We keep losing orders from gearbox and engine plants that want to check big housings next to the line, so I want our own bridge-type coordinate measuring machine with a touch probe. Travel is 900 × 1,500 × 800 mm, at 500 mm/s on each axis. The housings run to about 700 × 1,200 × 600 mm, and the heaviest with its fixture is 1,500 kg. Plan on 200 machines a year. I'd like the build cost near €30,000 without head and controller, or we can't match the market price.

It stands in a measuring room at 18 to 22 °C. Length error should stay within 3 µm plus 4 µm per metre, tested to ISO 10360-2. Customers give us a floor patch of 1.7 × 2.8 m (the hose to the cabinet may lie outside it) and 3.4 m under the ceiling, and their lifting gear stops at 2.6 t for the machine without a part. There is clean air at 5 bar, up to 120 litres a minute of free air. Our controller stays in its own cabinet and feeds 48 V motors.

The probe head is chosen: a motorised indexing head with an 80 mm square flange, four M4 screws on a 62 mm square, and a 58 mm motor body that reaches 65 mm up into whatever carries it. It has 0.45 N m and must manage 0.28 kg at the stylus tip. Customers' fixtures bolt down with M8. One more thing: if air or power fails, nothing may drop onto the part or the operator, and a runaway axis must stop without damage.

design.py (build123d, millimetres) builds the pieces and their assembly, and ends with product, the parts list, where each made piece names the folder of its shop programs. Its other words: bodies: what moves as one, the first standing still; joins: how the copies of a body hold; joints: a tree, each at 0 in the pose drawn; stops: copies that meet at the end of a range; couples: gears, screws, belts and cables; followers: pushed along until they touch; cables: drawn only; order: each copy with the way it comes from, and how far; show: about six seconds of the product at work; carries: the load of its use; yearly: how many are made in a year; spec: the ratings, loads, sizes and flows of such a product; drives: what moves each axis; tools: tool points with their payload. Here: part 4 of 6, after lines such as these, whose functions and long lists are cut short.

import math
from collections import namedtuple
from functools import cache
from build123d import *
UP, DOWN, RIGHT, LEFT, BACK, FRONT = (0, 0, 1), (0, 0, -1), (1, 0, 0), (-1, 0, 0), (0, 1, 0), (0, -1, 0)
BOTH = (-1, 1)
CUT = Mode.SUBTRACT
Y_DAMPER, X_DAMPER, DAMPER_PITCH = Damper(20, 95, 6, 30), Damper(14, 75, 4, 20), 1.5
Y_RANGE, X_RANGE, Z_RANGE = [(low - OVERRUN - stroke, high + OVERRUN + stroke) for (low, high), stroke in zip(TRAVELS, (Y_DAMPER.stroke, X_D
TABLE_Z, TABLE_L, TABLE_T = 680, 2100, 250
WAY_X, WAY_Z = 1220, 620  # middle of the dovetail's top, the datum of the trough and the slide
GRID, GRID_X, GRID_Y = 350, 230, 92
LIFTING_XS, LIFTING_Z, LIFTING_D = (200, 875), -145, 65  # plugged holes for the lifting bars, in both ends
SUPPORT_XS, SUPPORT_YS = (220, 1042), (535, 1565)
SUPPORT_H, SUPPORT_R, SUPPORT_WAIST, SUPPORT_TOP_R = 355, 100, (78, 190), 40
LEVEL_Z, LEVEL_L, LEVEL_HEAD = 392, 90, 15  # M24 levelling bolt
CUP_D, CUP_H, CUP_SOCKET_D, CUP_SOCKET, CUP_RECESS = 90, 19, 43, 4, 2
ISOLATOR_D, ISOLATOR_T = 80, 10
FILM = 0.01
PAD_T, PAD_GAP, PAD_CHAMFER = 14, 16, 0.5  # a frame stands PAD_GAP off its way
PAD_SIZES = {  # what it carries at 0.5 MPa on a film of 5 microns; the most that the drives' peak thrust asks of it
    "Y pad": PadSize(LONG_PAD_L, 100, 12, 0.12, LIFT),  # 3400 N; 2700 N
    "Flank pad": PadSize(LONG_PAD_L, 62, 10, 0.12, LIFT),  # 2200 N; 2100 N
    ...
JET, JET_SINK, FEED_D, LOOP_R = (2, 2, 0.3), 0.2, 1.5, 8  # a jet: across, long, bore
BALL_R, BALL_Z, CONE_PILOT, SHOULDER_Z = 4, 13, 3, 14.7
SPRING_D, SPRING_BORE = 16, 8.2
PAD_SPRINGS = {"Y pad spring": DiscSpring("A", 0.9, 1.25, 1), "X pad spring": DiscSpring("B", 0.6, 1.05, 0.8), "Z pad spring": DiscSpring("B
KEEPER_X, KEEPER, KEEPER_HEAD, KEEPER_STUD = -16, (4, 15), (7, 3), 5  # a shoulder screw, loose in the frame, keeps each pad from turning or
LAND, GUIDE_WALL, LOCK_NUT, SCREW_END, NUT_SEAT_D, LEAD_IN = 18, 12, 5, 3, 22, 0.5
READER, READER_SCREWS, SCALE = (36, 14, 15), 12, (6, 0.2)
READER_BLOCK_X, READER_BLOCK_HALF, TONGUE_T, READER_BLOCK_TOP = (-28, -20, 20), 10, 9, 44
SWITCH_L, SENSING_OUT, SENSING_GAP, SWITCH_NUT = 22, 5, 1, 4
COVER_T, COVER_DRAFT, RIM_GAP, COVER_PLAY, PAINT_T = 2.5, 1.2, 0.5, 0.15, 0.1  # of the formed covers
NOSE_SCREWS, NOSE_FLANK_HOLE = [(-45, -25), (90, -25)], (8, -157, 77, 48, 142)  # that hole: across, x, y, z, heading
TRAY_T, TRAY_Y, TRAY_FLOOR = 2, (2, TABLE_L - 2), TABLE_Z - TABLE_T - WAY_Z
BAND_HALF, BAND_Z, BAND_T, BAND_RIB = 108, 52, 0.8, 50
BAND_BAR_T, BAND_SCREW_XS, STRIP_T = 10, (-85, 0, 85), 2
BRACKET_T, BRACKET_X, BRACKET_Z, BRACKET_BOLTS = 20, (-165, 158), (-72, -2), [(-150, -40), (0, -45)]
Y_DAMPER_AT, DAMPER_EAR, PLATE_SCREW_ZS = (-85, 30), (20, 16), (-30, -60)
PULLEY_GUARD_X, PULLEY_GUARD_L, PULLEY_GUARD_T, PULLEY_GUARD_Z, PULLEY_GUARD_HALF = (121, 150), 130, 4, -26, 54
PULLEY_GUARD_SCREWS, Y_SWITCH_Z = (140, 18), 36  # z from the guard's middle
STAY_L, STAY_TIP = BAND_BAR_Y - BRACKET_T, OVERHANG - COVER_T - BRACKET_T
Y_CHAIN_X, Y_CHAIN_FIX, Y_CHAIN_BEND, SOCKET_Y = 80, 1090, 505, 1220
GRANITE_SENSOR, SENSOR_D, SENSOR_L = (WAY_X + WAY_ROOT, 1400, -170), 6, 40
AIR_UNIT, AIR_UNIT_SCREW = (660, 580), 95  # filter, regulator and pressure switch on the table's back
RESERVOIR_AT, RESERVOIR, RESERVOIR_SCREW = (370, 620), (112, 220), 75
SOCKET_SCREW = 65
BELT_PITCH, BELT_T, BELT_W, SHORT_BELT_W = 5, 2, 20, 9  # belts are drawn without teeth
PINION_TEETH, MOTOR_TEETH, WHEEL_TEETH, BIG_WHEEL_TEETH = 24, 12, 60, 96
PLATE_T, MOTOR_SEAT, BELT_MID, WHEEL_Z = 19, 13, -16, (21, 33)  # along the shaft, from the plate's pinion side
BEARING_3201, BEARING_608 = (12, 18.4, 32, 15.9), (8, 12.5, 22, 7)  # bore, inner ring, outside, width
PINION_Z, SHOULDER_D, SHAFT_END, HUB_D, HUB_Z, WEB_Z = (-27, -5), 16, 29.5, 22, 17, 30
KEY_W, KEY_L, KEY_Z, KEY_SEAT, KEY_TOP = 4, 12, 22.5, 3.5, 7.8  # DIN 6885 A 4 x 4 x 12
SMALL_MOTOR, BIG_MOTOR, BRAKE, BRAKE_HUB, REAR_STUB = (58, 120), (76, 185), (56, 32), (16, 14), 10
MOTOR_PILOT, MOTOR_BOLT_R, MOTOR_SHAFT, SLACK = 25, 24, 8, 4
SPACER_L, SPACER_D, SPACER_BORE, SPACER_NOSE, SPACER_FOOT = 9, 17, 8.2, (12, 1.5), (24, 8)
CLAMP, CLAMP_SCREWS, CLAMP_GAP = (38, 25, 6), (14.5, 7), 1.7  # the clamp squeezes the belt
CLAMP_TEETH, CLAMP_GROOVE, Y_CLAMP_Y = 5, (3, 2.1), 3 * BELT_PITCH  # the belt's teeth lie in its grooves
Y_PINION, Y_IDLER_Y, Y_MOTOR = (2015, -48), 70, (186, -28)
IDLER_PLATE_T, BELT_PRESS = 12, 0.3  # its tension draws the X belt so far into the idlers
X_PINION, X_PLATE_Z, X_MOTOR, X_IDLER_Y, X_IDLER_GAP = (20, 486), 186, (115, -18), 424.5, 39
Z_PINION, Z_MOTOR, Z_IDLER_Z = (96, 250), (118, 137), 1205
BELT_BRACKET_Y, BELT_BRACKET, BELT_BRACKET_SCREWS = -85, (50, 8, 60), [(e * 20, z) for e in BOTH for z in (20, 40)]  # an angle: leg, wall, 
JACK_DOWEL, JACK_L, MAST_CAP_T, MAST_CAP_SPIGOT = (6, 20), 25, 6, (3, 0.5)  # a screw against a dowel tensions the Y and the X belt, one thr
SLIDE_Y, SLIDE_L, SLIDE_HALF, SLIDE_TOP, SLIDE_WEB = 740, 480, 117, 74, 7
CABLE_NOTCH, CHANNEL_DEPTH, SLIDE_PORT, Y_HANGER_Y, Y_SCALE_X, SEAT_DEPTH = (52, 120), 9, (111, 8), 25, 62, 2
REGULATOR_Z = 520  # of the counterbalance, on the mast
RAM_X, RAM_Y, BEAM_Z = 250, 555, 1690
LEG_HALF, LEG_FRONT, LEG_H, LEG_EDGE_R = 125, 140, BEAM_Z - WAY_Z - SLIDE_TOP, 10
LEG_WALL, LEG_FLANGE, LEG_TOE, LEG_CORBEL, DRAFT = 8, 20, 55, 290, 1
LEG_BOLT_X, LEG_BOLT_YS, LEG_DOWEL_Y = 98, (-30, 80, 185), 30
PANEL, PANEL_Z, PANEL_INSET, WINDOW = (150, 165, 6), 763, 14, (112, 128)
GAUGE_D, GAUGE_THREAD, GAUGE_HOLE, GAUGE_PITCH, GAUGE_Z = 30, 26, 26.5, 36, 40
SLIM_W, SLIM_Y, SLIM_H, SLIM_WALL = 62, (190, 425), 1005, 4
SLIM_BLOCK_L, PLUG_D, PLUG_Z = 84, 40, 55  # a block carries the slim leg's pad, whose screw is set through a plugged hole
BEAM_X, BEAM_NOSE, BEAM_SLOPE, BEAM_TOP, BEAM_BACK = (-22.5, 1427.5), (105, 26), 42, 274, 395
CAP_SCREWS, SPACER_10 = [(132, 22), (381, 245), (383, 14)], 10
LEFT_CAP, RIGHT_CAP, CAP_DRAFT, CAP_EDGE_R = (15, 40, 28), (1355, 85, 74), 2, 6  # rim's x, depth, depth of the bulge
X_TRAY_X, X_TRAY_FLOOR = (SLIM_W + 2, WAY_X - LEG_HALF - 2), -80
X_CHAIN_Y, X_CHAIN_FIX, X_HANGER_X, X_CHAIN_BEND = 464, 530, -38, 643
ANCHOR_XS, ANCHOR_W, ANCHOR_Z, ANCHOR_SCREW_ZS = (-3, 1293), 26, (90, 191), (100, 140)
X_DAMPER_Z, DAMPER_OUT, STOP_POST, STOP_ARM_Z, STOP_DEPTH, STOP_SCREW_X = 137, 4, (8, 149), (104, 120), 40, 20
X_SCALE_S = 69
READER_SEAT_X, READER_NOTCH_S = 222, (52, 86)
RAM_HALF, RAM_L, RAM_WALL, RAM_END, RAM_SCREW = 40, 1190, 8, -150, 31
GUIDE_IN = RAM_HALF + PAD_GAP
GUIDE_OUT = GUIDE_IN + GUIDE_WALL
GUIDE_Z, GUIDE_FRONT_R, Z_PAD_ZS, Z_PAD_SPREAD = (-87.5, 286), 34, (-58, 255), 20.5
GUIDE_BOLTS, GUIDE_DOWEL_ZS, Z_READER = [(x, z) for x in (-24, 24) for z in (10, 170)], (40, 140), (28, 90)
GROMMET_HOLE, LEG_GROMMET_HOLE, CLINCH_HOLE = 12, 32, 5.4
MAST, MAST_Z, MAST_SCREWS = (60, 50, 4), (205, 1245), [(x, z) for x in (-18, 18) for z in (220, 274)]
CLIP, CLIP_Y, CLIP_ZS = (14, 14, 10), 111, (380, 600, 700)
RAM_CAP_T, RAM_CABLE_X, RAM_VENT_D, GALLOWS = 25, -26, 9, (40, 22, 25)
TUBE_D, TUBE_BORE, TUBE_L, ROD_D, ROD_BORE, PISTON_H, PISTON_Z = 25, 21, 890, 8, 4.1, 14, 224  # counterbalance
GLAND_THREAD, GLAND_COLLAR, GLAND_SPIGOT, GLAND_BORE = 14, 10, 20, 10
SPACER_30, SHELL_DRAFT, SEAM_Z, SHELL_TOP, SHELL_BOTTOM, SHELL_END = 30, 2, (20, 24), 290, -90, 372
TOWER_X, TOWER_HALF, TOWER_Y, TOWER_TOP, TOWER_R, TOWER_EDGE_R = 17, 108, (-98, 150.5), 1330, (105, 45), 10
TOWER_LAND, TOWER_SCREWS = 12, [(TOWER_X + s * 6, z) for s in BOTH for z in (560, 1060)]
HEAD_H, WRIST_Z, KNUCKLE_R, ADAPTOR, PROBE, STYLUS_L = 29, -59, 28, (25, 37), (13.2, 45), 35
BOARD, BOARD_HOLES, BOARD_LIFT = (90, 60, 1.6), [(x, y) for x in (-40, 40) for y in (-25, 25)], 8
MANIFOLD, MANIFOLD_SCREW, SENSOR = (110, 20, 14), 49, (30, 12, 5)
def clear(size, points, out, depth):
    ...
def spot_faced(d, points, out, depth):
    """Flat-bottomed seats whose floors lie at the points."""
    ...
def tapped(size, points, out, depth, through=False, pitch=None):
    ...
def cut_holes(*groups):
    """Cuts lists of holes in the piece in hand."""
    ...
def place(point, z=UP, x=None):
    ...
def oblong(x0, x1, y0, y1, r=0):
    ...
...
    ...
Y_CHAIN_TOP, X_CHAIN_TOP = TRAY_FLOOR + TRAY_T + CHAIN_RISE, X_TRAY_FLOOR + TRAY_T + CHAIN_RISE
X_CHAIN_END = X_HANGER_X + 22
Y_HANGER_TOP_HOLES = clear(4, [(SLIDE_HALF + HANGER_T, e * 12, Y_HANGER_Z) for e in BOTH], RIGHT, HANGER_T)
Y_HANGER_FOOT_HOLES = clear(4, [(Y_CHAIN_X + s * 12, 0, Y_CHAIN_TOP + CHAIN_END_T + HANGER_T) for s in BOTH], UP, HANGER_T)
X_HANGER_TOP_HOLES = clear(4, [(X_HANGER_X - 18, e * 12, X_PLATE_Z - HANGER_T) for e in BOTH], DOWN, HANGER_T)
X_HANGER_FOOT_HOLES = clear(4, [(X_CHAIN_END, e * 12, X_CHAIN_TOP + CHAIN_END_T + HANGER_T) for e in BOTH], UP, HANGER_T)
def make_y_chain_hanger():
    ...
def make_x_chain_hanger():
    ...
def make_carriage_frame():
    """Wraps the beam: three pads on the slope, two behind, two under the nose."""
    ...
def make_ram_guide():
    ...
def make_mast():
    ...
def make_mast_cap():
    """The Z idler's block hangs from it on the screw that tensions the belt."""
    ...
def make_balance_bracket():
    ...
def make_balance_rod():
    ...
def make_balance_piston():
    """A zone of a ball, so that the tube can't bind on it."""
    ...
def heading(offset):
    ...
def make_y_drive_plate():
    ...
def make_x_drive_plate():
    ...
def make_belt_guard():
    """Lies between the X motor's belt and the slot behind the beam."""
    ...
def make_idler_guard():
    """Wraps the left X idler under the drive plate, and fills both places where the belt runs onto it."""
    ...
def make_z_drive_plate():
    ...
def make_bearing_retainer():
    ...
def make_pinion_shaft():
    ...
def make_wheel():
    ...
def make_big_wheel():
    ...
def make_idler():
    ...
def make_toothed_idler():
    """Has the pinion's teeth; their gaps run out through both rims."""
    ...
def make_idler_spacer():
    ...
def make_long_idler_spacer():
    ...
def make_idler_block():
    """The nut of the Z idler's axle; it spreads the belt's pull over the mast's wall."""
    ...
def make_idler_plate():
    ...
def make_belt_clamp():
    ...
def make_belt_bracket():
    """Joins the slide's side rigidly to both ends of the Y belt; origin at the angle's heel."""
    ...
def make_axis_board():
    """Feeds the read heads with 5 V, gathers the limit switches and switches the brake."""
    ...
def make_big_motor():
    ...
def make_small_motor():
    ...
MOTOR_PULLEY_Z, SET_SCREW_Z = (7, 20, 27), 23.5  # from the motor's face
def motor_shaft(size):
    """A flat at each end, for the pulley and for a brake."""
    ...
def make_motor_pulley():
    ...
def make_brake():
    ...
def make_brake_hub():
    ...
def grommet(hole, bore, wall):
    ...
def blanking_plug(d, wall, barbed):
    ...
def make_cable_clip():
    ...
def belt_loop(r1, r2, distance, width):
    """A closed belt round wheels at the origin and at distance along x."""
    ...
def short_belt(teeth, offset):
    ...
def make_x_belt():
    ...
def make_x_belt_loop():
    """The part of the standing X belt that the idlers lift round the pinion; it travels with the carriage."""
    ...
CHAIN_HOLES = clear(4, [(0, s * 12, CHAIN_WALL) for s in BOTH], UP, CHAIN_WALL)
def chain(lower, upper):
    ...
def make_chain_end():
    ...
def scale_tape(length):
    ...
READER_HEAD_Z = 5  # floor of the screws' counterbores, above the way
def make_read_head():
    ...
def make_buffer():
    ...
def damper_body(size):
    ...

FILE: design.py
@cache
def damper_rod(size):
    with BuildPart() as part:
        disc(size.rod, -size.stroke, size.stroke)
        fillet(part.edges().sort_by(Axis.Z)[-1], 0.8)
    return part.part


@cache
def make_jet():
    with BuildPart() as part:
        disc(JET[0] + 0.01, 0, JET[1])
        disc(JET[2], 0, JET[1], mode=CUT)
    return part.part


@cache
def disc_spring(name):
    """DIN 2093, drawn at its fitted height."""
    size = PAD_SPRINGS[name]
    with BuildPart() as part:
        turned([(SPRING_D / 2, 0), (SPRING_D / 2, size.thick), (SPRING_BORE / 2, size.fitted), (SPRING_BORE / 2, size.fitted - size.thick)])
    return part.part


@cache
def make_pad_keeper():
    top = KEEPER[1] + KEEPER_HEAD[1]
    with BuildPart() as part:
        disc(3, -KEEPER_STUD, 0)
        disc(KEEPER[0], 0, KEEPER[1])
        disc(KEEPER_HEAD[0], KEEPER[1], top)
        hexagon(2.5, top - 2, top, CUT)
    return part.part


@cache
def make_proximity_switch():
    with BuildPart() as part:
        disc(8, -SWITCH_L, 0)
    return part.part


@cache
def make_temperature_sensor():
    with BuildPart() as part:
        block(-SENSOR[0] / 2, SENSOR[0] / 2, -SENSOR[1] / 2, SENSOR[1] / 2, 0, SENSOR[2])
    return part.part


def make_granite_sensor():
    with BuildPart() as part:
        disc(SENSOR_D, -SENSOR_L, 2)
    return part.part


NIPPLE_L, NIPPLE_STUD = 8, 3.5


@cache
def hose_nipple(d):
    with BuildPart() as part:
        hexagon(d + 2, 0, 2.5)
        turned([(0, -NIPPLE_STUD), (d / 2, -NIPPLE_STUD), (d / 2, 0), (1.2, 0), (1.2, 5), (1.6, 5), (1.2, NIPPLE_L), (0, NIPPLE_L)])
        disc(1.4, -NIPPLE_STUD, NIPPLE_L, mode=CUT)
    return part.part


MANIFOLD_PORTS = range(-36, 37, 8)


@cache
def make_manifold():
    with BuildPart() as part:
        block(-MANIFOLD[0] / 2, MANIFOLD[0] / 2, -MANIFOLD[1] / 2, MANIFOLD[1] / 2, 0, MANIFOLD[2])
        with Locations(*[(x, 0, MANIFOLD[2] / 2) for x in MANIFOLD_PORTS]):
            Cylinder(1.4, MANIFOLD[1] + 10, rotation=(90, 0, 0))
        cut_holes(clear(4, [(s * MANIFOLD_SCREW, 0, MANIFOLD[2]) for s in BOTH], UP, MANIFOLD[2]))
    return part.part


def make_regulator():
    with BuildPart() as part:
        block(-30, 30, -15, 15, 0, 4)
        block(-16, 16, -15, 15, 4, 26)
        disc(20, 26, 42)
        cut_holes(clear(4, [(s * 24, 0, 4) for s in BOTH], UP, 4))
    return part.part


def make_banjo():
    with BuildPart() as part:
        hexagon(10, 0, 12)
        disc(5, -16, 0)
        with Locations((-8, 0, 6)):
            Cylinder(1.4, 10, rotation=(0, 90, 0))
        disc(2.5, -16, 7, mode=CUT)
    return part.part


def make_air_unit():
    """Shut-off valve, water separator, fine filter, regulator, pressure switch and non-return valve on one plate."""
    with BuildPart() as part:
        prism("z", oblong(-110, 110, -70, 50, 5), 0, 4)
        block(-80, 80, -10, 25, 4, 46)
        for x in (55, 15, -25):
            with Locations((x, -45, 26)):
                Cylinder(17, 70, rotation=(90, 0, 0))
        with Locations((-25, 40, 26)):
            Cylinder(15, 30, rotation=(90, 0, 0))
        disc(34, 46, 60, (-25, 8))
        cut_holes(clear(8, [(s * AIR_UNIT_SCREW, 0, 4) for s in BOTH], UP, 4))
    return part.part


RESERVOIR_AXIS = (-RESERVOIR[0] / 2 - 12, RESERVOIR[0] / 2 + 2)  # (y, z) from its screws


def make_reservoir():
    """Feeds the pads for two seconds after the air fails, while the axes stop."""
    d, length = RESERVOIR
    with BuildPart() as part:
        with Locations((0, *RESERVOIR_AXIS)):
            Cylinder(d / 2, length, rotation=(0, 90, 0))
        fillet(part.edges().filter_by(GeomType.CIRCLE), 25)
        for s in BOTH:
            prism("z", oblong(s * RESERVOIR_SCREW - 14, s * RESERVOIR_SCREW + 14, RESERVOIR_AXIS[0] - 14, 14, 4), 0, 4)
        cut_holes(clear(8, [(s * RESERVOIR_SCREW, 0, 4) for s in BOTH], UP, 4))
    return part.part


@cache
def make_gauge():
    with BuildPart() as part:
        disc(GAUGE_D, 0, 2)
        disc(GAUGE_D - 5, 1, 2, mode=CUT)
        disc(GAUGE_THREAD, -20, 0)
    return part.part


SOCKET_THREADS = tapped(4, [(0, e * SOCKET_SCREW, 0) for e in BOTH], UP, 8)


def make_base_connector():
    """Multipole socket and the hood of the hose to the controller."""
    with BuildPart() as part:
        prism("z", oblong(-32, 32, -SOCKET_SCREW - 10, SOCKET_SCREW + 10, 6), -70, 0)
        with Locations((0, -SOCKET_SCREW - 20, -38)):
            Cylinder(28, 30, rotation=(90, 0, 0))
        cut_holes(SOCKET_THREADS)
    return part.part


SPHERE_AT, SPHERE_H = (GRID_X + GRID, GRID_Y + 3 * GRID), 170
FIXTURE_AT, FIXTURE, FIXTURE_H, CASTING = (640, 700), (270, 420, 25), 130, (110, 400, 200)


def make_reference_sphere():
    with BuildPart() as part:
        turned([(0, -12), (4, -12), (4, 0), (14, 0), (14, 12), (8, 16), (8, 110), (3, 140), (3, SPHERE_H), (0, SPHERE_H)])
        with Locations((0, 0, SPHERE_H)):
            Sphere(12.5)
    return part.part


def make_fixture():
    with BuildPart() as part:
        prism("z", oblong(-FIXTURE[0] / 2, FIXTURE[0] / 2, -FIXTURE[1] / 2, FIXTURE[1] / 2, 8), 0, FIXTURE[2])
        for e in BOTH:
            block(-80, 90, e * 140 - 20, e * 140 + 20, 0, FIXTURE_H)
            prism("y", [(-110, 0), (-CASTING[0] / 2, 0), (-CASTING[0] / 2, 310), (-80, 310)], e * 140 - 12, e * 140 + 12)
    return part.part


def make_workpiece():
    """A cylinder head on its side."""
    w, length, h = CASTING
    with BuildPart() as part:
        prism("x", oblong(-length / 2, length / 2, 0, h, 14), -w / 2, w / 2)
        for y in (-135, -45, 45, 135):
            cut_holes(spot_faced(60, [(-w / 2 + 25, y, h / 2)], LEFT, 25), spot_faced(36, [(0, y, h - 40)], UP, 40))
        cut_holes(spot_faced(40, [(0, 30 - length / 2, z) for z in (55, 145)], FRONT, 30))
    return part.part


@cache
def make_key():
    with BuildPart() as part:
        with BuildSketch(Plane.YZ.offset(KEY_SEAT)):
            with Locations((0, KEY_Z)):
                SlotOverall(KEY_L, KEY_W, rotation=90)
        extrude(amount=KEY_W)
    return part.part


# ================================================================ standard parts
HEADS = {3: (5.5, 2.5), 4: (7, 3), 5: (8.5, 4), 6: (10, 5), 8: (13, 6), 10: (16, 8)}  # ISO 4762: head, key
BUTTONS = {4: (7.6, 2.2, 2.5), 5: (9.5, 2.75, 3), 8: (14, 4.4, 5)}  # ISO 7380: head, height, key


@cache
def cap_screw(d, length):
    head, key = HEADS[d]
    with BuildPart() as part:
        turned([(0, -length), (d / 2 - 0.4, -length), (d / 2, 0.4 - length), (d / 2, 0), (head / 2, 0), (head / 2, 0.9 * d), (head / 2 - 0.1 * d, d), (0, d)])
        hexagon(key, 0.45 * d, d, CUT)
    return part.part


@cache
def button_screw(d, length):
    head, high, key = BUTTONS[d]
    with BuildPart() as part:
        turned([(0, -length), (d / 2 - 0.4, -length), (d / 2, 0.4 - length), (d / 2, 0), (head / 2, 0), (head / 2, 0.2 * high), (0.38 * head, 0.7 * high), (0.22 * head, high), (0, high)])
        hexagon(key, 0.3 * high, high, CUT)
    return part.part


@cache
def nut(d, flats, high):
    with BuildPart() as part:
        hexagon(flats, 0, high)
        disc(d, 0, high, mode=CUT)
    return part.part


@cache
def ring(inside, outside, high):
    with BuildPart() as part:
        disc(outside, 0, high)
        disc(inside, 0, high, mode=CUT)
    return part.part


@cache
def clinch_nut():
    with BuildPart() as part:
        turned([(2, -0.9), (CLINCH_HOLE / 2, -0.9), (CLINCH_HOLE / 2, 0), (3.95, 0), (3.95, 2), (2, 2)])
    return part.part


@cache
def pin(d, length):
    with BuildPart() as part:
        disc(d, 0, length)
        chamfer(part.edges().filter_by(GeomType.CIRCLE), d / 10)
    return part.part


@cache
def set_screw(d, length):
    with BuildPart() as part:
        disc(d, -length, 0)
        hexagon(d / 2, -2, 0, CUT)
    return part.part


@cache
def hex_bolt(d, flats, high, length):
    with BuildPart() as part:
        hexagon(flats, 0, high)
        disc(d, -length, 0)
    return part.part


@cache
def hex_spacer(d, length):
    with BuildPart() as part:
        hexagon(2 * d - 1, 0, length)
        disc(d, -d - 1, 0)
        disc(d, length - min(8, length - 1), length, mode=CUT)
    return part.part


def inner_ring(bearing):
    return ring(bearing[0], bearing[1], bearing[3])


def outer_ring(bearing):
    return ring(bearing[1] + 0.1, bearing[2], bearing[3])


# ================================================================ where everything stands
TABLE, WAY = Pos(0, 0, TABLE_Z), Pos(WAY_X, 0, WAY_Z)
SLIDE, LEG = WAY * Pos(0, SLIDE_Y, 0), Pos(WAY_X, RAM_Y + LEG_FRONT, WAY_Z + SLIDE_TOP)
BRIDGE, CARRIAGE = Pos(0, RAM_Y, BEAM_Z), Pos(RAM_X, RAM_Y, BEAM_Z)
RAM, RAM_TOP = CARRIAGE * Pos(0, 0, RAM_END), CARRIAGE * Pos(0, 0, CAP_Z)
WRIST = RAM * Pos(0, 0, WRIST_Z)
ADAPTOR_AT = WRIST * Pos(0, 0, -KNUCKLE_R - 1)
FEET = [Pos(x, y, 0) for x in SUPPORT_XS for y in SUPPORT_YS]
AIR = place((AIR_UNIT[0], TABLE_L, AIR_UNIT[1]), BACK, LEFT)
TANK = place((RESERVOIR_AT[0], TABLE_L, RESERVOIR_AT[1]), BACK, LEFT)
BRACKETS = [WAY * Pos(0, y, 0) for y in (-BRACKET_T / 2, TABLE_L + BRACKET_T / 2)]
BAND_BARS = [WAY * Pos(0, y, 0) for y in (-BAND_END, TABLE_L + BAND_END)]
BAND_ENDS = [WAY * Pos(0, y, 0) for y in BAND_YS]
STAYS = [end * place((x, e * BRACKET_T / 2, z), (0, e, 0)) for end, e in zip(BRACKETS, BOTH) for x, z in NOSE_SCREWS]
PULLEY_GUARDS = [WAY * Pos(0, 0, PULLEY_GUARD_Z), WAY * Pos(0, TABLE_L, PULLEY_GUARD_Z) * Rot(180, 0, 0)]
SKIDS = [SLIDE * Pos(0, e * SKID_Y, DECK_Z) for e in BOTH]
Y_HANGER, X_HANGER = SLIDE * Pos(0, Y_HANGER_Y, 0), CARRIAGE * Pos(0, X_CHAIN_Y, 0)
Y_DRIVE = WAY * place((BRACKET_X[1], *Y_PINION), RIGHT, BACK)
X_DRIVE = CARRIAGE * Pos(*X_PINION, X_PLATE_Z)
Z_DRIVE = CARRIAGE * place((GUIDE_OUT, *Z_PINION), RIGHT, BACK)
DRIVES = [Y_DRIVE, X_DRIVE, Z_DRIVE]
MOTORS = [drive * Pos(*offset, MOTOR_SEAT) * Rot(0, 0, heading(offset)) for drive, offset in zip(DRIVES, (Y_MOTOR, X_MOTOR, Z_MOTOR))]
BELT_GUARD = X_DRIVE * Pos(0, 0, PLATE_T + SPACER_30)
IDLER_PLATE = WAY * place((BRACKET_X[1], Y_IDLER_Y, Y_PINION[1]), RIGHT, BACK)
IDLERS = [IDLER_PLATE * Rot(180, 0, 0), *[X_DRIVE * place(h.at, DOWN) for h in X_IDLER_THREADS], CARRIAGE * place((Z_BELT_X + BELT_MID, Z_PINION[0], Z_IDLER_Z), RIGHT)]
IDLER_BEARINGS = [at * Pos(0, 0, SPACER_L + k * BEARING_608[3]) for at in IDLERS for k in (0, 1)]
AXLE_HEAD = SPACER_L + 2 * BEARING_608[3]
BELT_GRIP, LUG = SLIDE * Pos(SLIDE_HALF, BELT_BRACKET_Y, Y_BELT_TOP), CARRIAGE * Pos(0, YOKE_SCREW_Y, 0)
ANCHORS, STOPS = [[BRIDGE * Pos(x, BEAM_BACK, 0) for x in xs] for xs in (ANCHOR_XS, STOP_XS)]
JACK_REACH = JACK_DOWEL[0] / 2 + JACK_L  # from a dowel's axis to the head of the screw that bears on it
CLAMPS = [*[BELT_GRIP * place((Y_BELT_X - SLIDE_HALF, e * Y_CLAMP_Y, -CLAMP_GAP), DOWN, RIGHT) for e in BOTH], *[at * place((0, ANCHOR_BASE + CLAMP_GAP, X_BELT_Z), BACK, UP) for at in ANCHORS],
          RAM_TOP * place((Z_BELT_X, Z_BELT_Y + CLAMP_GAP, RAM_CAP_T / 2), BACK, RIGHT)]
PADS = [frame * place(pad.at, pad.out, pad.port) * Pos(0, 0, FILM) for frame, pads in ((SLIDE, SLIDE_PADS), (BRIDGE, [SLIM_PAD]), (CARRIAGE, X_PADS + Z_PADS)) for pad in pads]
PORTS = [at * place((size.length / 2, 0, pad_port(size)[1]), RIGHT) for at, pad in zip(PADS, ALL_PADS) for size in [PAD_SIZES[pad.piece]]]
MANIFOLDS = [SLIDE * place((0, 0, SLIDE_GAP), DOWN, BACK), *[CARRIAGE * place((GUIDE_OUT, *p), RIGHT, UP) for p in GUIDE_MANIFOLDS]]
READERS = [SLIDE * place((Y_SCALE_X, Y_SEAT - READER_BLOCK_X[1], 0), UP, BACK), CARRIAGE * place((READER_SEAT_X - READER_BLOCK_X[0], *on_face(X_SCALE_S, 0)), FACE_NORMAL, RIGHT),
           CARRIAGE * place((-RAM_HALF, *Z_READER), LEFT, UP)]
READER_FIXINGS = [at * place((READER_BLOCK_X[k], *p), out) for k, (at, out) in enumerate(zip(READERS, (LEFT, RIGHT))) for p in READER_BLOCK_POINTS]
READER_FIXINGS += [READERS[2] * Pos(h.at) for h in READER_PLATE_HOLES]
DAMPERS = [end * place((Y_DAMPER_AT[0], -e * (BRACKET_T / 2 + Y_STOP_Y), Y_DAMPER_AT[1]), (0, -e, 0), RIGHT) for end, e in zip(BRACKETS, BOTH)]

DAMPERS += [at * place((-s * (STOP_POST[0] + DAMPER_OUT), STOP_Y, X_DAMPER_Z), (-s, 0, 0), BACK) for at, s in zip(STOPS, BOTH)]
SWITCHES = [at * place((SLIDE_HALF + SENSING_GAP, Y_SWITCH_Y, -e * Y_SWITCH_Z), LEFT) for at, e in zip(PULLEY_GUARDS, BOTH)]
SWITCHES += [at * Pos(-s * X_SWITCH_X, STOP_Y, STOP_ARM_Z[1] + SENSING_OUT) for at, s in zip(STOPS, BOTH)]
SWITCHES += [CARRIAGE * place((0, GUIDE_OUT - SENSING_OUT, z), FRONT) for z in Z_SWITCH_ZS]
Y_SWITCH_BACK = PULLEY_GUARD_X[0] + PULLEY_GUARD_T - SLIDE_HALF - SENSING_GAP  # its nut lies behind the guard
MAST_TOP = CARRIAGE * Pos(0, 0, MAST_Z[1])
SENSORS = [TABLE * place(GRANITE_SENSOR, RIGHT), BRIDGE * place((700, BEAM_BACK, 45), BACK, RIGHT), RAM_TOP * Pos(0, -18, RAM_CAP_T)]
LID = LEG * place((0, 0, PANEL_Z), FRONT, RIGHT)
BOARDS = [LID * place((0, PANEL_BOARD_Y, -BOARD_LIFT), DOWN, RIGHT), CARRIAGE * place((GUIDE_OUT + BOARD_LIFT, *GUIDE_BOARD), RIGHT, UP)]
CAPS = [BRIDGE * Pos(cap[0], 0, 0) for cap in (LEFT_CAP, RIGHT_CAP)]
REGULATOR = CARRIAGE * place((-MAST[0] / 2, GUIDE_OUT + MAST[1] / 2, REGULATOR_Z), LEFT, UP)
X_CHAIN, Y_CHAIN = BRIDGE * Pos(X_CHAIN_FIX, X_CHAIN_Y, X_TRAY_FLOOR + TRAY_T), WAY * place((Y_CHAIN_X, Y_CHAIN_FIX, TRAY_FLOOR + TRAY_T), UP, FRONT)
LEG_GROMMET = LEG * place((LEG_CABLE_HOLE[0] * slope(DRAFT) - LEG_HALF, *LEG_CABLE_HOLE), LEFT)
COVER_HOLES = SHELL_HOLES + clear(4, [(x, TOWER_Y[1], z) for x, z in TOWER_SCREWS], BACK, COVER_T)


def heads(frame, holes, lift=0):
    """Places at the mouths of holes, z pointing out."""
    return [frame * place(h.at + h.out * lift, h.out) for h in holes]


def pad_set(pad, at, port):
    """The pieces of one air bearing, and their places. A sprung pad's screw stands back from the cone."""
    lift = PAD_SIZES[pad.piece].lift
    back = at * Pos(0, 0, PAD_T + lift)
    backed_off = PAD_SPRINGS[pad.spring].fitted + PAD_T - SHOULDER_Z if pad.spring else 0
    pieces = {"Pad screw" if pad.wall == LAND else "Short pad screw": at * Pos(0, 0, lift + backed_off), pad.piece: at, "Jet": at * Pos(0, 0, JET_SINK),
              "Large nipple" if lift else "Nipple": port, "Pad keeper": back * Pos(KEEPER_X, 0, 0), "Pad nut": at * Pos(0, 0, lift + PAD_GAP + pad.wall - FILM)}
    return {**pieces, pad.spring: back} if pad.spring else pieces


PAD_SETS = [pad_set(*bearing) for bearing in zip(ALL_PADS, PADS, PORTS)]

AT = {
    # table and supports
    "Granite": [TABLE],
    "Insert": [TABLE * place(p, out) for p, out in TABLE_INSERTS + SIDE_INSERTS],
    "Support": FEET,
    "Levelling nut": [foot * Pos(0, 0, SUPPORT_H) for foot in FEET],
    "Levelling bolt": [foot * Pos(0, 0, LEVEL_Z) for foot in FEET],
    "Isolator cup": [foot * Pos(0, 0, LEVEL_Z + LEVEL_HEAD - CUP_SOCKET) for foot in FEET],
    "Isolator": [foot * Pos(0, 0, TABLE_Z - TABLE_T - ISOLATOR_T) for foot in FEET],
    "Air unit": [AIR],
    "Reservoir": [TANK],
    "Air unit screw": [at * Pos(s * half, 0, 4) for at, half in ((AIR, AIR_UNIT_SCREW), (TANK, RESERVOIR_SCREW)) for s in BOTH],
    "Lifting plug": heads(TABLE, LIFTING_HOLES),
    # trough
    "End bracket": BRACKETS,
    "Bracket screw": [end * place((x, e * BRACKET_T / 2, z), (0, e, 0)) for end, e in zip(BRACKETS, BOTH) for x, z in BRACKET_BOLTS],
    "Pulley guard": PULLEY_GUARDS,
    "Pulley guard screw": [at for guard in PULLEY_GUARDS for at in heads(guard, PULLEY_GUARD_HOLES)],
    "Stay": STAYS,
    "Stay nut": [at * Pos(0, 0, STAY_L + BAND_BAR_T) for at in STAYS],
    "Band bar": BAND_BARS,
    "Tension bar": BAND_ENDS[1:],
    "Draw screw": [BAND_BARS[1] * place((x, BAND_BAR_T / 2, z), BACK) for x, z in DRAW_POINTS],
    "Band skid": SKIDS,
    "Skid screw": [at for skid in SKIDS for at in heads(skid, SKID_HOLES, -SKID_H / 2)],
    "Way cover": [WAY * Pos(0, 0, BAND_Z)],
    "Band strip": [end * Pos(0, 0, BAND_Z + BAND_T) for end in BAND_ENDS],
    "Band screw": [at for end in BAND_ENDS for at in heads(end * Pos(0, 0, BAND_Z + BAND_T), STRIP_HOLES)],
    "Front nose": [WAY],
    "Rear nose": [WAY * Pos(0, TABLE_L, 0)],
    "Nose screw": heads(WAY, nose_holes(-1)) + heads(WAY * Pos(0, TABLE_L, 0), nose_holes(1)),
    "Y chain tray": [WAY],
    "Tray bolt": heads(WAY, TRAY_BOLT_HOLES),
    "Trough rail": [WAY],
    "Rail screw": heads(WAY, TRAY_RAIL_HOLES),
    "Rail end screw": heads(WAY, RAIL_END_HOLES, BAND_BAR_T),
    "Base connector": [WAY * Pos(SOCKET_X, SOCKET_Y, TRAY_FLOOR)],
    "Connector screw": heads(WAY, TRAY_SOCKET_HOLES),
    "Y chain": [Y_CHAIN],
    "X chain": [X_CHAIN],
    "Chain screw": heads(WAY, TRAY_CHAIN_HOLES) + heads(BRIDGE, X_TRAY_CHAIN_HOLES),
    "Chain nut": heads(Y_CHAIN, CHAIN_HOLES) + heads(X_CHAIN, CHAIN_HOLES),
    "Chain end": [SLIDE * place((Y_CHAIN_X, Y_HANGER_Y, Y_CHAIN_TOP), UP, FRONT), CARRIAGE * Pos(X_CHAIN_END, X_CHAIN_Y, X_CHAIN_TOP)],
    "Y chain hanger": [Y_HANGER],
    "X chain hanger": [X_HANGER],
    "Chain end screw": heads(Y_HANGER, Y_HANGER_FOOT_HOLES) + heads(X_HANGER, X_HANGER_FOOT_HOLES),
    "Hanger screw": heads(Y_HANGER, Y_HANGER_TOP_HOLES) + heads(X_HANGER, X_HANGER_TOP_HOLES),
    # drives: Y, X, Z
    "Y drive plate": [Y_DRIVE],
    "X drive plate": [X_DRIVE],
    "Z drive plate": [Z_DRIVE],
    "Y plate screw": heads(Y_DRIVE, Y_PLATE_HOLES),
    "X plate screw": heads(X_DRIVE, X_PLATE_HOLES[:1]),
    "Z plate screw": heads(Z_DRIVE, Z_PLATE_HOLES),
    "Shaft bearing outer": DRIVES,
    "Shaft bearing inner": DRIVES,
    "Bearing retainer": DRIVES,
    "Retainer screw": [at for drive in DRIVES for at in heads(drive, RETAINER_HOLES)],
    "Pinion shaft": DRIVES,
    "Key": DRIVES,
    "Big wheel": DRIVES[:1],
    "Wheel": DRIVES[1:],
    "Wheel washer": [drive * Pos(0, 0, WEB_Z) for drive in DRIVES],
    "Wheel screw": [drive * Pos(0, 0, WEB_Z + 1.2) for drive in DRIVES],
    "Big motor": MOTORS[:1],
    "Big motor shaft": MOTORS[:1],
    "Small motor": MOTORS[1:],
    "Small motor shaft": MOTORS[1:],
    "Motor screw": [at * Pos(*p, PLATE_T - MOTOR_SEAT) for at in MOTORS for p in MOTOR_POINTS],
    "Motor pulley": MOTORS,
    "Pulley set screw": [at * place((MOTOR_SHAFT / 2 + 4.5, 0, SET_SCREW_Z), RIGHT) for at in MOTORS],
    "Brake": [MOTORS[2] * Pos(0, 0, -SMALL_MOTOR[1])],
    "Brake hub": [MOTORS[2] * Pos(0, 0, -SMALL_MOTOR[1])],
    "Brake screw": [MOTORS[2] * place((*p, -SMALL_MOTOR[1] - 24), DOWN) for p in BRAKE_POINTS],
    "Y motor belt": [Y_DRIVE * Pos(0, 0, sum(WHEEL_Z) / 2) * Rot(0, 0, heading(Y_MOTOR))],
    "X motor belt": [X_DRIVE * Pos(0, 0, sum(WHEEL_Z) / 2) * Rot(0, 0, heading(X_MOTOR))],
    "Z motor belt": [Z_DRIVE * Pos(0, 0, sum(WHEEL_Z) / 2) * Rot(0, 0, heading(Z_MOTOR))],
    "Y belt": [Y_DRIVE * Pos(0, 0, BELT_MID) * Rot(0, 0, 180)],
    "Z belt": [Z_DRIVE * Pos(0, 0, BELT_MID) * Rot(0, 0, 90)],
    "X belt": [BRIDGE * Pos(0, X_BELT_Y, X_BELT_Z)],
    "X belt loop": [X_DRIVE * Pos(0, 0, BELT_MID)],
    "Belt guard": [BELT_GUARD],
    "Belt guard screw": heads(BELT_GUARD, X_GUARD_HOLES),
    "Idler guard": [X_DRIVE],
    "Idler guard screw": heads(X_DRIVE, IDLER_GUARD_SEATS, -IDLER_GUARD_SEATS[0].depth),
    "Idler plate": [IDLER_PLATE],
    "Idler plate washer": [IDLER_PLATE * Pos(*p, IDLER_PLATE_T) for p in IDLER_PLATE_SLOTS],
    "Idler plate screw": [IDLER_PLATE * Pos(*p, IDLER_PLATE_T + 1.6) for p in IDLER_PLATE_SLOTS],
    "Idler": IDLERS[1:3],
    "Toothed idler": [IDLERS[0], IDLERS[3]],
    "Idler bearing outer": IDLER_BEARINGS,
    "Idler bearing inner": IDLER_BEARINGS,
    "Idler spacer": [at * Pos(0, 0, SPACER_L) for at in IDLERS[:3]],
    "Long idler spacer": [IDLERS[3] * Pos(0, 0, SPACER_L)],
    "Idler axle": [at * Pos(0, 0, AXLE_HEAD) for at in IDLERS[:3]],
    "Long idler axle": [IDLERS[3] * Pos(0, 0, AXLE_HEAD)],
    "Idler block": [CARRIAGE * place((MAST[0] / 2 - MAST[2], Z_PINION[0], Z_IDLER_Z), RIGHT, UP)],
    "Belt clamp": CLAMPS,
    "Clamp screw": [at for clamp in CLAMPS for at in heads(clamp, CLAMP_HOLES)],
    "Belt bracket": [BELT_GRIP],
    "Belt bracket screw": heads(BELT_GRIP, BELT_BRACKET_HOLES),
    "Jack dowel": heads(BRACKETS[0], BRACKET_DOWEL, -JACK_DOWEL[1] / 2) + heads(BRIDGE, BEAM_BACK_DOWEL, -JACK_DOWEL[1] / 2),
    "Jack screw": [IDLER_PLATE * place((IDLER_PLATE_DOWEL[0] - JACK_REACH, IDLER_PLATE_DOWEL[1], IDLER_PLATE_T / 2), LEFT), ANCHORS[1] * place((JACK_REACH, ANCHOR_BASE / 2, ANCHOR_DOWEL_Z), RIGHT)],
    "Mast cap": [MAST_TOP],
    "Mast cap screw": heads(MAST_TOP, MAST_CAP_HOLE),
    # air bearings
    **{name: [pieces[name] for pieces in PAD_SETS if name in pieces] for bearing in PAD_SETS for name in bearing},
    "Manifold": MANIFOLDS,
    "Manifold screw": [at * Pos(s * MANIFOLD_SCREW, 0, MANIFOLD[2]) for at in MANIFOLDS for s in BOTH],
    # measuring and stops
    "Y scale": [READERS[0] * Pos(sum(Y_RANGE) / 2, 0, 0)],
    "X scale": [READERS[1] * Pos(sum(X_RANGE) / 2, 0, 0)],
    "Z scale": [READERS[2] * Pos(-sum(Z_RANGE) / 2, 0, 0)],
    "Read head": READERS,
    "Read head screw": [at * place((s * READER_SCREWS, 0, READER_HEAD_Z), DOWN) for at in READERS for s in BOTH],
    "Read head block": READERS[:2],
    "Read head plate": READERS[2:],
    "Setting washer": READER_FIXINGS,
    "Setting screw": [at * Pos(0, 0, 0.8) for at in READER_FIXINGS],
    "Y damper": DAMPERS[:2],
    "Y damper rod": DAMPERS[:2],
    "Y damper nut": [at * Pos(0, 0, -Y_STOP_Y - BRACKET_T - Y_DAMPER.d / 2) for at in DAMPERS[:2]],
    "X damper": DAMPERS[2:],
    "X damper rod": DAMPERS[2:],
    "X damper nut": [at * Pos(0, 0, -DAMPER_OUT - 2 * STOP_POST[0] - X_DAMPER.d / 2) for at in DAMPERS[2:]],
    "Stop block": STOPS,
    "Stop screw": [at for stop in STOPS for at in heads(stop, STOP_SEATS, -STOP_SEATS[0].depth)],
    "Stop lug": [LUG],
    "Lug screw": heads(LUG, LUG_HOLES),
    "Buffer": [CARRIAGE * Pos(*Z_BUFFER, GUIDE_Z[1]), CARRIAGE * place((0, 24, GALLOWS_Z), DOWN)],
    "Proximity switch": SWITCHES,
    "Switch nut": [at * Pos(0, 0, -(Y_SWITCH_BACK + SWITCH_NUT if k < 2 else SENSING_OUT)) for k, at in enumerate(SWITCHES)],
    "Granite sensor": SENSORS[:1],
    "Temperature sensor": SENSORS[1:],
    "Axis board": BOARDS,
    "Board spacer": [at * Pos(*p, -BOARD_LIFT) for at in BOARDS for p in BOARD_HOLES],
    "Board screw": [at * Pos(*p, BOARD[2]) for at in BOARDS for p in BOARD_HOLES],
    # bridge
    "Slide": [SLIDE],
    "Wide leg": [LEG],
    "Leg bolt": [LEG * Pos(h.at.X, h.at.Y, LEG_FLANGE) for h in LEG_BOLT_HOLES if h.at.Y > 0],
    "Toe bolt": [LEG * Pos(h.at.X, h.at.Y, TOE_SEAT[1]) for h in LEG_BOLT_HOLES if h.at.Y < 0],
    "Leg grommet": [LEG_GROMMET],
    "Leg dowel": [LEG * Pos(s * LEG_BOLT_X, LEG_DOWEL_Y, -9) for s in BOTH] + [BRIDGE * Pos(x, y, -11) for x, y in BEAM_DOWELS],
    "Foot cover": [LEG],
    "Foot screw": heads(LEG, FOOT_HOLES),
    "Toe apron": [LEG],
    "Toe screw": heads(LEG, TOE_HOLES, PAINT_T),
    "Leg panel": [LID],
    "Panel screw": heads(LID, PANEL_HOLES),
    "Gauge": [LID * Pos(*p, PANEL_FLOOR) for p in PANEL_GAUGES],
    "Gauge nut": [LID * place((*p, 0), DOWN) for p in PANEL_GAUGES],
    "Slim leg": [BRIDGE],
    "Slim leg block": [BRIDGE * Pos(*SLIM_PAD.at[:2], SLIM_BLOCK_Z)],
    "Blanking plug": heads(BRIDGE, SLIM_SETTING_HOLE),
    "Block screw": heads(BRIDGE, SLIM_SIDE_HOLES),
    "Block dowel": heads(BRIDGE, SLIM_DOWEL_HOLES, 1 - SLIM_W),
    "Beam": [BRIDGE],
    "Beam bolt": [BRIDGE * Pos(h.at.X, h.at.Y, h.depth) for h in BEAM_BOLT_HOLES],
    "Belt anchor": ANCHORS,
    "Anchor screw": [at * place((0, ANCHOR_BASE, z), BACK) for at in ANCHORS for z in ANCHOR_SCREW_ZS],
    "Scale guard": [BRIDGE],
    "Guard screw": heads(BRIDGE, GUARD_HOLES),
    "X chain tray": [BRIDGE],
    "X tray screw": heads(BRIDGE, X_TRAY_TOP_HOLES),
    "Back cover": [BRIDGE],
    "Clinch nut": [BRIDGE * place(h.at - h.out * h.depth, -h.out) for h in X_TRAY_BACK_HOLES + BACK_END_HOLES],
    "Back cover screw": heads(BRIDGE, BACK_HOLES),
    "Left cap": CAPS[:1],
    "Right cap": CAPS[1:],
    "Short spacer": [BRIDGE * place((BEAM_X[1], *p), RIGHT) for p in CAP_SCREWS] + heads(CARRIAGE, TIE_THREADS),
    "Cap screw": heads(CAPS[0], cap_holes(-1, LEFT_CAP), PAINT_T) + heads(CAPS[1], cap_holes(1, RIGHT_CAP), PAINT_T),
    "Rim screw": [at for cap, side in zip(CAPS, BOTH) for at in heads(cap, cap_rim_holes(side), 2 * PAINT_T)],
    # carriage
    "Carriage frame": [CARRIAGE],
    "Ram guide": [CARRIAGE],
    "Guide dowel": [CARRIAGE * place((0, GUIDE_OUT - 9, z), BACK) for z in GUIDE_DOWEL_ZS],
    "Guide bolt": [CARRIAGE * place((x, GUIDE_IN, z), FRONT) for x, z in GUIDE_BOLTS],
    "Mast": [CARRIAGE],
    "Grommet": [CARRIAGE * place((0, MAST_BACK, z), BACK) for z in Z_SWITCH_ZS] + heads(BRIDGE, SLIM_AIR_HOLE),
    "Cable clip": [CARRIAGE * place((-MAST[0] / 2, CLIP_Y, z), LEFT, UP) for z in CLIP_ZS],
    "Mast screw": [CARRIAGE * place((x, GUIDE_OUT + MAST[2], z), BACK) for x, z in MAST_SCREWS + GALLOWS_POINTS],
    "Balance bracket": [CARRIAGE * Pos(0, 0, GALLOWS_Z)],
    "Balance rod": [CARRIAGE * Pos(0, 0, PISTON_Z + PISTON_H)],
    "Balance piston": [CARRIAGE * Pos(0, 0, PISTON_Z + PISTON_H / 2)],
    "Piston screw": [CARRIAGE * place((0, 0, PISTON_Z), DOWN)],
    "Banjo": [CARRIAGE * Pos(0, 0, GALLOWS_Z + GALLOWS[2])],
    "Regulator": [REGULATOR],
    "Regulator screw": [REGULATOR * Pos(s * 24, 0, 4) for s in BOTH],
    "Tower bracket": [CARRIAGE],
    "Tower bracket screw": heads(CARRIAGE, TIE_HOLES),
    "Cover spacer": heads(CARRIAGE, COVER_HOLES, -COVER_T - SPACER_30) + heads(X_DRIVE, X_GUARD_THREADS),
    "Upper shell": [CARRIAGE],
    "Lower shell": [CARRIAGE],
    "Left tower": [CARRIAGE * Pos(TOWER_X, 0, 0)],
    "Right tower": [CARRIAGE * Pos(TOWER_X, 0, 0)],
    "Cover screw": heads(CARRIAGE, COVER_HOLES + CHIN_HOLES, PAINT_T) + heads(CARRIAGE, TIE_THREADS, SPACER_10 + COVER_PLAY + COVER_T + 2 * PAINT_T),
    # ram and probe
    "Ram": [RAM],
    "Ram cap": [RAM_TOP],
    "Ram cap screw": heads(RAM_TOP, RAM_CAP_SCREWS),
    "Cable bush": [RAM_TOP * Pos(RAM_CABLE_X, 0, RAM_CAP_T)],
    "Balance gland": [RAM_TOP],
    "Seal ring": [RAM_TOP * Pos(0, 0, GLAND_THREAD)],
    "Balance tube": [RAM_TOP * Pos(0, 0, -GLAND_COLLAR)],
    "Head body": [RAM],
    "Head swivel": [WRIST],
    "Head wrist": [WRIST],
    "Head screw": [RAM * place((*p, HEAD_SCREW_Z), DOWN) for p in RAM_POINTS],
    "Probe adaptor": [ADAPTOR_AT],
    "Probe": [ADAPTOR_AT * Pos(0, 0, -ADAPTOR[1])],
    "Stylus": [ADAPTOR_AT * Pos(0, 0, -ADAPTOR[1] - PROBE[1])],
    # on the table
    "Reference sphere": [TABLE * Pos(*SPHERE_AT, 0)],

    "Fixture": [TABLE * Pos(*FIXTURE_AT, 0)],
    "Workpiece": [TABLE * Pos(*FIXTURE_AT, FIXTURE_H)],
}

if __name__ == "__main__":
    assembly = Compound(children=[
        *[at * make_granite() for at in AT["Granite"]],  # Granite
        *[at * make_insert() for at in AT["Insert"]],  # Insert
        *[at * make_support() for at in AT["Support"]],  # Support
        *[at * nut(24, 36, 21.5) for at in AT["Levelling nut"]],  # Levelling nut
        *[at * hex_bolt(24, 36, LEVEL_HEAD, LEVEL_L) for at in AT["Levelling bolt"]],  # Levelling bolt
        *[at * make_isolator_cup() for at in AT["Isolator cup"]],  # Isolator cup
        *[at * make_isolator() for at in AT["Isolator"]],  # Isolator
        *[at * make_air_unit() for at in AT["Air unit"]],  # Air unit
        *[at * make_reservoir() for at in AT["Reservoir"]],  # Reservoir
        *[at * button_screw(8, 16) for at in AT["Air unit screw"]],  # Air unit screw
        *[at * blanking_plug(LIFTING_D, 15, False) for at in AT["Lifting plug"]],  # Lifting plug
        *[at * make_end_bracket() for at in AT["End bracket"]],  # End bracket
        *[at * cap_screw(8, 35) for at in AT["Bracket screw"]],  # Bracket screw
        *[at * make_pulley_guard() for at in AT["Pulley guard"]],  # Pulley guard
        *[at * button_screw(4, 12) for at in AT["Pulley guard screw"]],  # Pulley guard screw
        *[at * make_stay() for at in AT["Stay"]],  # Stay
        *[at * nut(10, 16, 5) for at in AT["Stay nut"]],  # Stay nut
        *[at * make_band_bar() for at in AT["Band bar"]],  # Band bar
        *[at * make_tension_bar() for at in AT["Tension bar"]],  # Tension bar
        *[at * cap_screw(5, 25) for at in AT["Draw screw"]],  # Draw screw
        *[at * make_band_skid() for at in AT["Band skid"]],  # Band skid
        *[at * button_screw(4, 12) for at in AT["Skid screw"]],  # Skid screw
        *[at * make_way_cover() for at in AT["Way cover"]],  # Way cover
        *[at * make_band_strip() for at in AT["Band strip"]],  # Band strip
        *[at * button_screw(4, 10) for at in AT["Band screw"]],  # Band screw
        *[at * make_front_nose() for at in AT["Front nose"]],  # Front nose
        *[at * make_rear_nose() for at in AT["Rear nose"]],  # Rear nose
        *[at * button_screw(5, 12) for at in AT["Nose screw"]],  # Nose screw
        *[at * make_y_chain_tray() for at in AT["Y chain tray"]],  # Y chain tray
        *[at * button_screw(8, 16) for at in AT["Tray bolt"]],  # Tray bolt
        *[at * make_trough_rail() for at in AT["Trough rail"]],  # Trough rail
        *[at * button_screw(4, 6) for at in AT["Rail screw"]],  # Rail screw
        *[at * cap_screw(5, 20) for at in AT["Rail end screw"]],  # Rail end screw
        *[at * make_base_connector() for at in AT["Base connector"]],  # Base connector
        *[at * button_screw(4, 8) for at in AT["Connector screw"]],  # Connector screw
        *[at * chain(Y_CHAIN_FIX - Y_CHAIN_BEND, SLIDE_Y + Y_HANGER_Y + 18 - Y_CHAIN_BEND) for at in AT["Y chain"]],  # Y chain
        *[at * chain(X_CHAIN_BEND - X_CHAIN_FIX, X_CHAIN_BEND - RAM_X - X_CHAIN_END + 18) for at in AT["X chain"]],  # X chain
        *[at * button_screw(4, 8) for at in AT["Chain screw"]],  # Chain screw
        *[at * nut(4, 7, 3.2) for at in AT["Chain nut"]],  # Chain nut
        *[at * make_chain_end() for at in AT["Chain end"]],  # Chain end
        *[at * make_y_chain_hanger() for at in AT["Y chain hanger"]],  # Y chain hanger
        *[at * make_x_chain_hanger() for at in AT["X chain hanger"]],  # X chain hanger
        *[at * button_screw(4, 12) for at in AT["Chain end screw"]],  # Chain end screw
        *[at * button_screw(4, 10) for at in AT["Hanger screw"]],  # Hanger screw
        *[at * make_y_drive_plate() for at in AT["Y drive plate"]],  # Y drive plate
        *[at * make_x_drive_plate() for at in AT["X drive plate"]],  # X drive plate
        *[at * make_z_drive_plate() for at in AT["Z drive plate"]],  # Z drive plate
        *[at * cap_screw(8, 30) for at in AT["Y plate screw"]],  # Y plate screw
        *[at * cap_screw(6, 30) for at in AT["X plate screw"]],  # X plate screw
        *[at * cap_screw(6, 30) for at in AT["Z plate screw"]],  # Z plate screw
        *[at * outer_ring(BEARING_3201) for at in AT["Shaft bearing outer"]],  # Shaft bearing outer
        *[at * inner_ring(BEARING_3201) for at in AT["Shaft bearing inner"]],  # Shaft bearing inner
        *[at * make_bearing_retainer() for at in AT["Bearing retainer"]],  # Bearing retainer
        *[at * button_screw(4, 8) for at in AT["Retainer screw"]],  # Retainer screw
        *[at * make_pinion_shaft() for at in AT["Pinion shaft"]],  # Pinion shaft
        *[at * make_key() for at in AT["Key"]],  # Key
        *[at * make_big_wheel() for at in AT["Big wheel"]],  # Big wheel
        *[at * make_wheel() for at in AT["Wheel"]],  # Wheel
        *[at * ring(5.3, 18, 1.2) for at in AT["Wheel washer"]],  # Wheel washer
        *[at * button_screw(5, 10) for at in AT["Wheel screw"]],  # Wheel screw
        *[at * make_big_motor() for at in AT["Big motor"]],  # Big motor
        *[at * motor_shaft(BIG_MOTOR) for at in AT["Big motor shaft"]],  # Big motor shaft
        *[at * make_small_motor() for at in AT["Small motor"]],  # Small motor
        *[at * motor_shaft(SMALL_MOTOR) for at in AT["Small motor shaft"]],  # Small motor shaft
        *[at * button_screw(4, 12) for at in AT["Motor screw"]],  # Motor screw
        *[at * make_motor_pulley() for at in AT["Motor pulley"]],  # Motor pulley
        *[at * set_screw(4, 5) for at in AT["Pulley set screw"]],  # Pulley set screw
        *[at * make_brake() for at in AT["Brake"]],  # Brake
        *[at * make_brake_hub() for at in AT["Brake hub"]],  # Brake hub
        *[at * cap_screw(3, 30) for at in AT["Brake screw"]],  # Brake screw
        *[at * short_belt(BIG_WHEEL_TEETH, Y_MOTOR) for at in AT["Y motor belt"]],  # Y motor belt
        *[at * short_belt(WHEEL_TEETH, X_MOTOR) for at in AT["X motor belt"]],  # X motor belt
        *[at * short_belt(WHEEL_TEETH, Z_MOTOR) for at in AT["Z motor belt"]],  # Z motor belt
        *[at * belt_loop(BELT_R, BELT_R, Y_PINION[0] - Y_IDLER_Y, BELT_W) for at in AT["Y belt"]],  # Y belt
        *[at * belt_loop(BELT_R, BELT_R, Z_IDLER_Z - Z_PINION[1], BELT_W) for at in AT["Z belt"]],  # Z belt
        *[at * make_x_belt() for at in AT["X belt"]],  # X belt
        *[at * make_x_belt_loop() for at in AT["X belt loop"]],  # X belt loop
        *[at * make_belt_guard() for at in AT["Belt guard"]],  # Belt guard
        *[at * button_screw(4, 8) for at in AT["Belt guard screw"]],  # Belt guard screw
        *[at * make_idler_guard() for at in AT["Idler guard"]],  # Idler guard
        *[at * cap_screw(4, 16) for at in AT["Idler guard screw"]],  # Idler guard screw
        *[at * make_idler_plate() for at in AT["Idler plate"]],  # Idler plate
        *[at * ring(8.4, 16, 1.6) for at in AT["Idler plate washer"]],  # Idler plate washer
        *[at * cap_screw(8, 25) for at in AT["Idler plate screw"]],  # Idler plate screw
        *[at * make_idler() for at in AT["Idler"]],  # Idler
        *[at * make_toothed_idler() for at in AT["Toothed idler"]],  # Toothed idler
        *[at * outer_ring(BEARING_608) for at in AT["Idler bearing outer"]],  # Idler bearing outer
        *[at * inner_ring(BEARING_608) for at in AT["Idler bearing inner"]],  # Idler bearing inner
        *[at * make_idler_spacer() for at in AT["Idler spacer"]],  # Idler spacer
        *[at * make_long_idler_spacer() for at in AT["Long idler spacer"]],  # Long idler spacer
        *[at * cap_screw(8, 35) for at in AT["Idler axle"]],  # Idler axle
        *[at * cap_screw(8, 45) for at in AT["Long idler axle"]],  # Long idler axle
        *[at * make_idler_block() for at in AT["Idler block"]],  # Idler block
        *[at * make_belt_clamp() for at in AT["Belt clamp"]],  # Belt clamp
        *[at * cap_screw(4, 16) for at in AT["Clamp screw"]],  # Clamp screw
        *[at * make_belt_bracket() for at in AT["Belt bracket"]],  # Belt bracket
        *[at * cap_screw(6, 20) for at in AT["Belt bracket screw"]],  # Belt bracket screw
        *[at * pin(*JACK_DOWEL) for at in AT["Jack dowel"]],  # Jack dowel
        *[at * cap_screw(5, JACK_L) for at in AT["Jack screw"]],  # Jack screw
        *[at * make_mast_cap() for at in AT["Mast cap"]],  # Mast cap
        *[at * cap_screw(5, 35) for at in AT["Mast cap screw"]],  # Mast cap screw
        *[at * make_y_pad() for at in AT["Y pad"]],  # Y pad
        *[at * make_flank_pad() for at in AT["Flank pad"]],  # Flank pad
        *[at * make_leg_pad() for at in AT["Leg pad"]],  # Leg pad
        *[at * make_x_pad() for at in AT["X pad"]],  # X pad
        *[at * make_large_x_pad() for at in AT["Large X pad"]],  # Large X pad
        *[at * make_z_pad() for at in AT["Z pad"]],  # Z pad
        *[at * make_jet() for at in AT["Jet"]],  # Jet
        *[at * disc_spring("Y pad spring") for at in AT["Y pad spring"]],  # Y pad spring
        *[at * disc_spring("X pad spring") for at in AT["X pad spring"]],  # X pad spring
        *[at * disc_spring("Z pad spring") for at in AT["Z pad spring"]],  # Z pad spring
        *[at * make_pad_screw() for at in AT["Pad screw"]],  # Pad screw
        *[at * make_short_pad_screw() for at in AT["Short pad screw"]],  # Short pad screw
        *[at * nut(10, 16, LOCK_NUT) for at in AT["Pad nut"]],  # Pad nut
        *[at * make_pad_keeper() for at in AT["Pad keeper"]],  # Pad keeper
        *[at * hose_nipple(3) for at in AT["Nipple"]],  # Nipple
        *[at * hose_nipple(5) for at in AT["Large nipple"]],  # Large nipple
        *[at * make_manifold() for at in AT["Manifold"]],  # Manifold
        *[at * button_screw(4, 20) for at in AT["Manifold screw"]],  # Manifold screw
        *[at * scale_tape(1600) for at in AT["Y scale"]],  # Y scale
        *[at * scale_tape(980) for at in AT["X scale"]],  # X scale
        *[at * scale_tape(860) for at in AT["Z scale"]],  # Z scale
        *[at * make_read_head() for at in AT["Read head"]],  # Read head
        *[at * cap_screw(3, 16) for at in AT["Read head screw"]],  # Read head screw
        *[at * make_read_head_block() for at in AT["Read head block"]],  # Read head block
        *[at * make_read_head_plate() for at in AT["Read head plate"]],  # Read head plate
        *[at * ring(4.3, 9, 0.8) for at in AT["Setting washer"]],  # Setting washer
        *[at * cap_screw(4, 16) for at in AT["Setting screw"]],  # Setting screw
        *[at * damper_body(Y_DAMPER) for at in AT["Y damper"]],  # Y damper
        *[at * damper_rod(Y_DAMPER) for at in AT["Y damper rod"]],  # Y damper rod
        *[at * nut(20, 30, 10) for at in AT["Y damper nut"]],  # Y damper nut
        *[at * damper_body(X_DAMPER) for at in AT["X damper"]],  # X damper
        *[at * damper_rod(X_DAMPER) for at in AT["X damper rod"]],  # X damper rod
        *[at * nut(14, 21, 7) for at in AT["X damper nut"]],  # X damper nut
        *[at * make_stop_block() for at in AT["Stop block"]],  # Stop block
        *[at * cap_screw(6, 45) for at in AT["Stop screw"]],  # Stop screw
        *[at * make_stop_lug() for at in AT["Stop lug"]],  # Stop lug
        *[at * cap_screw(6, 40) for at in AT["Lug screw"]],  # Lug screw
        *[at * make_buffer() for at in AT["Buffer"]],  # Buffer
        *[at * make_proximity_switch() for at in AT["Proximity switch"]],  # Proximity switch
        *[at * nut(8, 13, 4) for at in AT["Switch nut"]],  # Switch nut
        *[at * make_granite_sensor() for at in AT["Granite sensor"]],  # Granite sensor
        *[at * make_temperature_sensor() for at in AT["Temperature sensor"]],  # Temperature sensor
        *[at * make_axis_board() for at in AT["Axis board"]],  # Axis board
        *[at * hex_spacer(3, BOARD_LIFT) for at in AT["Board spacer"]],  # Board spacer
        *[at * cap_screw(3, 6) for at in AT["Board screw"]],  # Board screw
        *[at * make_slide() for at in AT["Slide"]],  # Slide
        *[at * make_wide_leg() for at in AT["Wide leg"]],  # Wide leg
        *[at * cap_screw(10, 35) for at in AT["Leg bolt"]],  # Leg bolt
        *[at * cap_screw(10, 30) for at in AT["Toe bolt"]],  # Toe bolt
        *[at * grommet(LEG_GROMMET_HOLE, LEG_GROMMET_HOLE - 4, LEG_WALL) for at in AT["Leg grommet"]],  # Leg grommet
        *[at * pin(8, 20) for at in AT["Leg dowel"]],  # Leg dowel
        *[at * make_foot_cover() for at in AT["Foot cover"]],  # Foot cover
        *[at * button_screw(4, 10) for at in AT["Foot screw"]],  # Foot screw
        *[at * make_toe_apron() for at in AT["Toe apron"]],  # Toe apron
        *[at * button_screw(4, 8) for at in AT["Toe screw"]],  # Toe screw
        *[at * make_leg_panel() for at in AT["Leg panel"]],  # Leg panel
        *[at * button_screw(4, 12) for at in AT["Panel screw"]],  # Panel screw
        *[at * make_gauge() for at in AT["Gauge"]],  # Gauge
        *[at * nut(GAUGE_THREAD, 30, 4) for at in AT["Gauge nut"]],  # Gauge nut
        *[at * make_slim_leg() for at in AT["Slim leg"]],  # Slim leg
        *[at * make_slim_leg_block() for at in AT["Slim leg block"]],  # Slim leg block
        *[at * blanking_plug(PLUG_D, SLIM_WALL, True) for at in AT["Blanking plug"]],  # Blanking plug
        *[at * button_screw(5, 12) for at in AT["Block screw"]],  # Block screw
        *[at * pin(6, 60) for at in AT["Block dowel"]],  # Block dowel
        *[at * make_beam() for at in AT["Beam"]],  # Beam
        *[at * cap_screw(10, 30) for at in AT["Beam bolt"]],  # Beam bolt
        *[at * make_belt_anchor() for at in AT["Belt anchor"]],  # Belt anchor
        *[at * cap_screw(6, 16) for at in AT["Anchor screw"]],  # Anchor screw
        *[at * make_scale_guard() for at in AT["Scale guard"]],  # Scale guard
        *[at * button_screw(4, 10) for at in AT["Guard screw"]],  # Guard screw
        *[at * make_x_chain_tray() for at in AT["X chain tray"]],  # X chain tray
        *[at * button_screw(4, 10) for at in AT["X tray screw"]],  # X tray screw
        *[at * make_back_cover() for at in AT["Back cover"]],  # Back cover
        *[at * clinch_nut() for at in AT["Clinch nut"]],  # Clinch nut
        *[at * button_screw(4, 6) for at in AT["Back cover screw"]],  # Back cover screw
        *[at * make_left_cap() for at in AT["Left cap"]],  # Left cap
        *[at * make_right_cap() for at in AT["Right cap"]],  # Right cap
        *[at * hex_spacer(4, SPACER_10) for at in AT["Short spacer"]],  # Short spacer
        *[at * button_screw(4, 8) for at in AT["Cap screw"]],  # Cap screw
        *[at * button_screw(4, 8) for at in AT["Rim screw"]],  # Rim screw
        *[at * make_carriage_frame() for at in AT["Carriage frame"]],  # Carriage frame
        *[at * make_ram_guide() for at in AT["Ram guide"]],  # Ram guide
        *[at * pin(6, 16) for at in AT["Guide dowel"]],  # Guide dowel
        *[at * cap_screw(8, 30) for at in AT["Guide bolt"]],  # Guide bolt
        *[at * make_mast() for at in AT["Mast"]],  # Mast
        *[at * grommet(GROMMET_HOLE, 4, MAST[2]) for at in AT["Grommet"]],  # Grommet
        *[at * make_cable_clip() for at in AT["Cable clip"]],  # Cable clip
        *[at * cap_screw(6, 12) for at in AT["Mast screw"]],  # Mast screw
        *[at * make_balance_bracket() for at in AT["Balance bracket"]],  # Balance bracket
        *[at * make_balance_rod() for at in AT["Balance rod"]],  # Balance rod
        *[at * make_balance_piston() for at in AT["Balance piston"]],  # Balance piston
        *[at * cap_screw(5, 25) for at in AT["Piston screw"]],  # Piston screw
        *[at * make_banjo() for at in AT["Banjo"]],  # Banjo
        *[at * make_regulator() for at in AT["Regulator"]],  # Regulator
        *[at * button_screw(4, 8) for at in AT["Regulator screw"]],  # Regulator screw
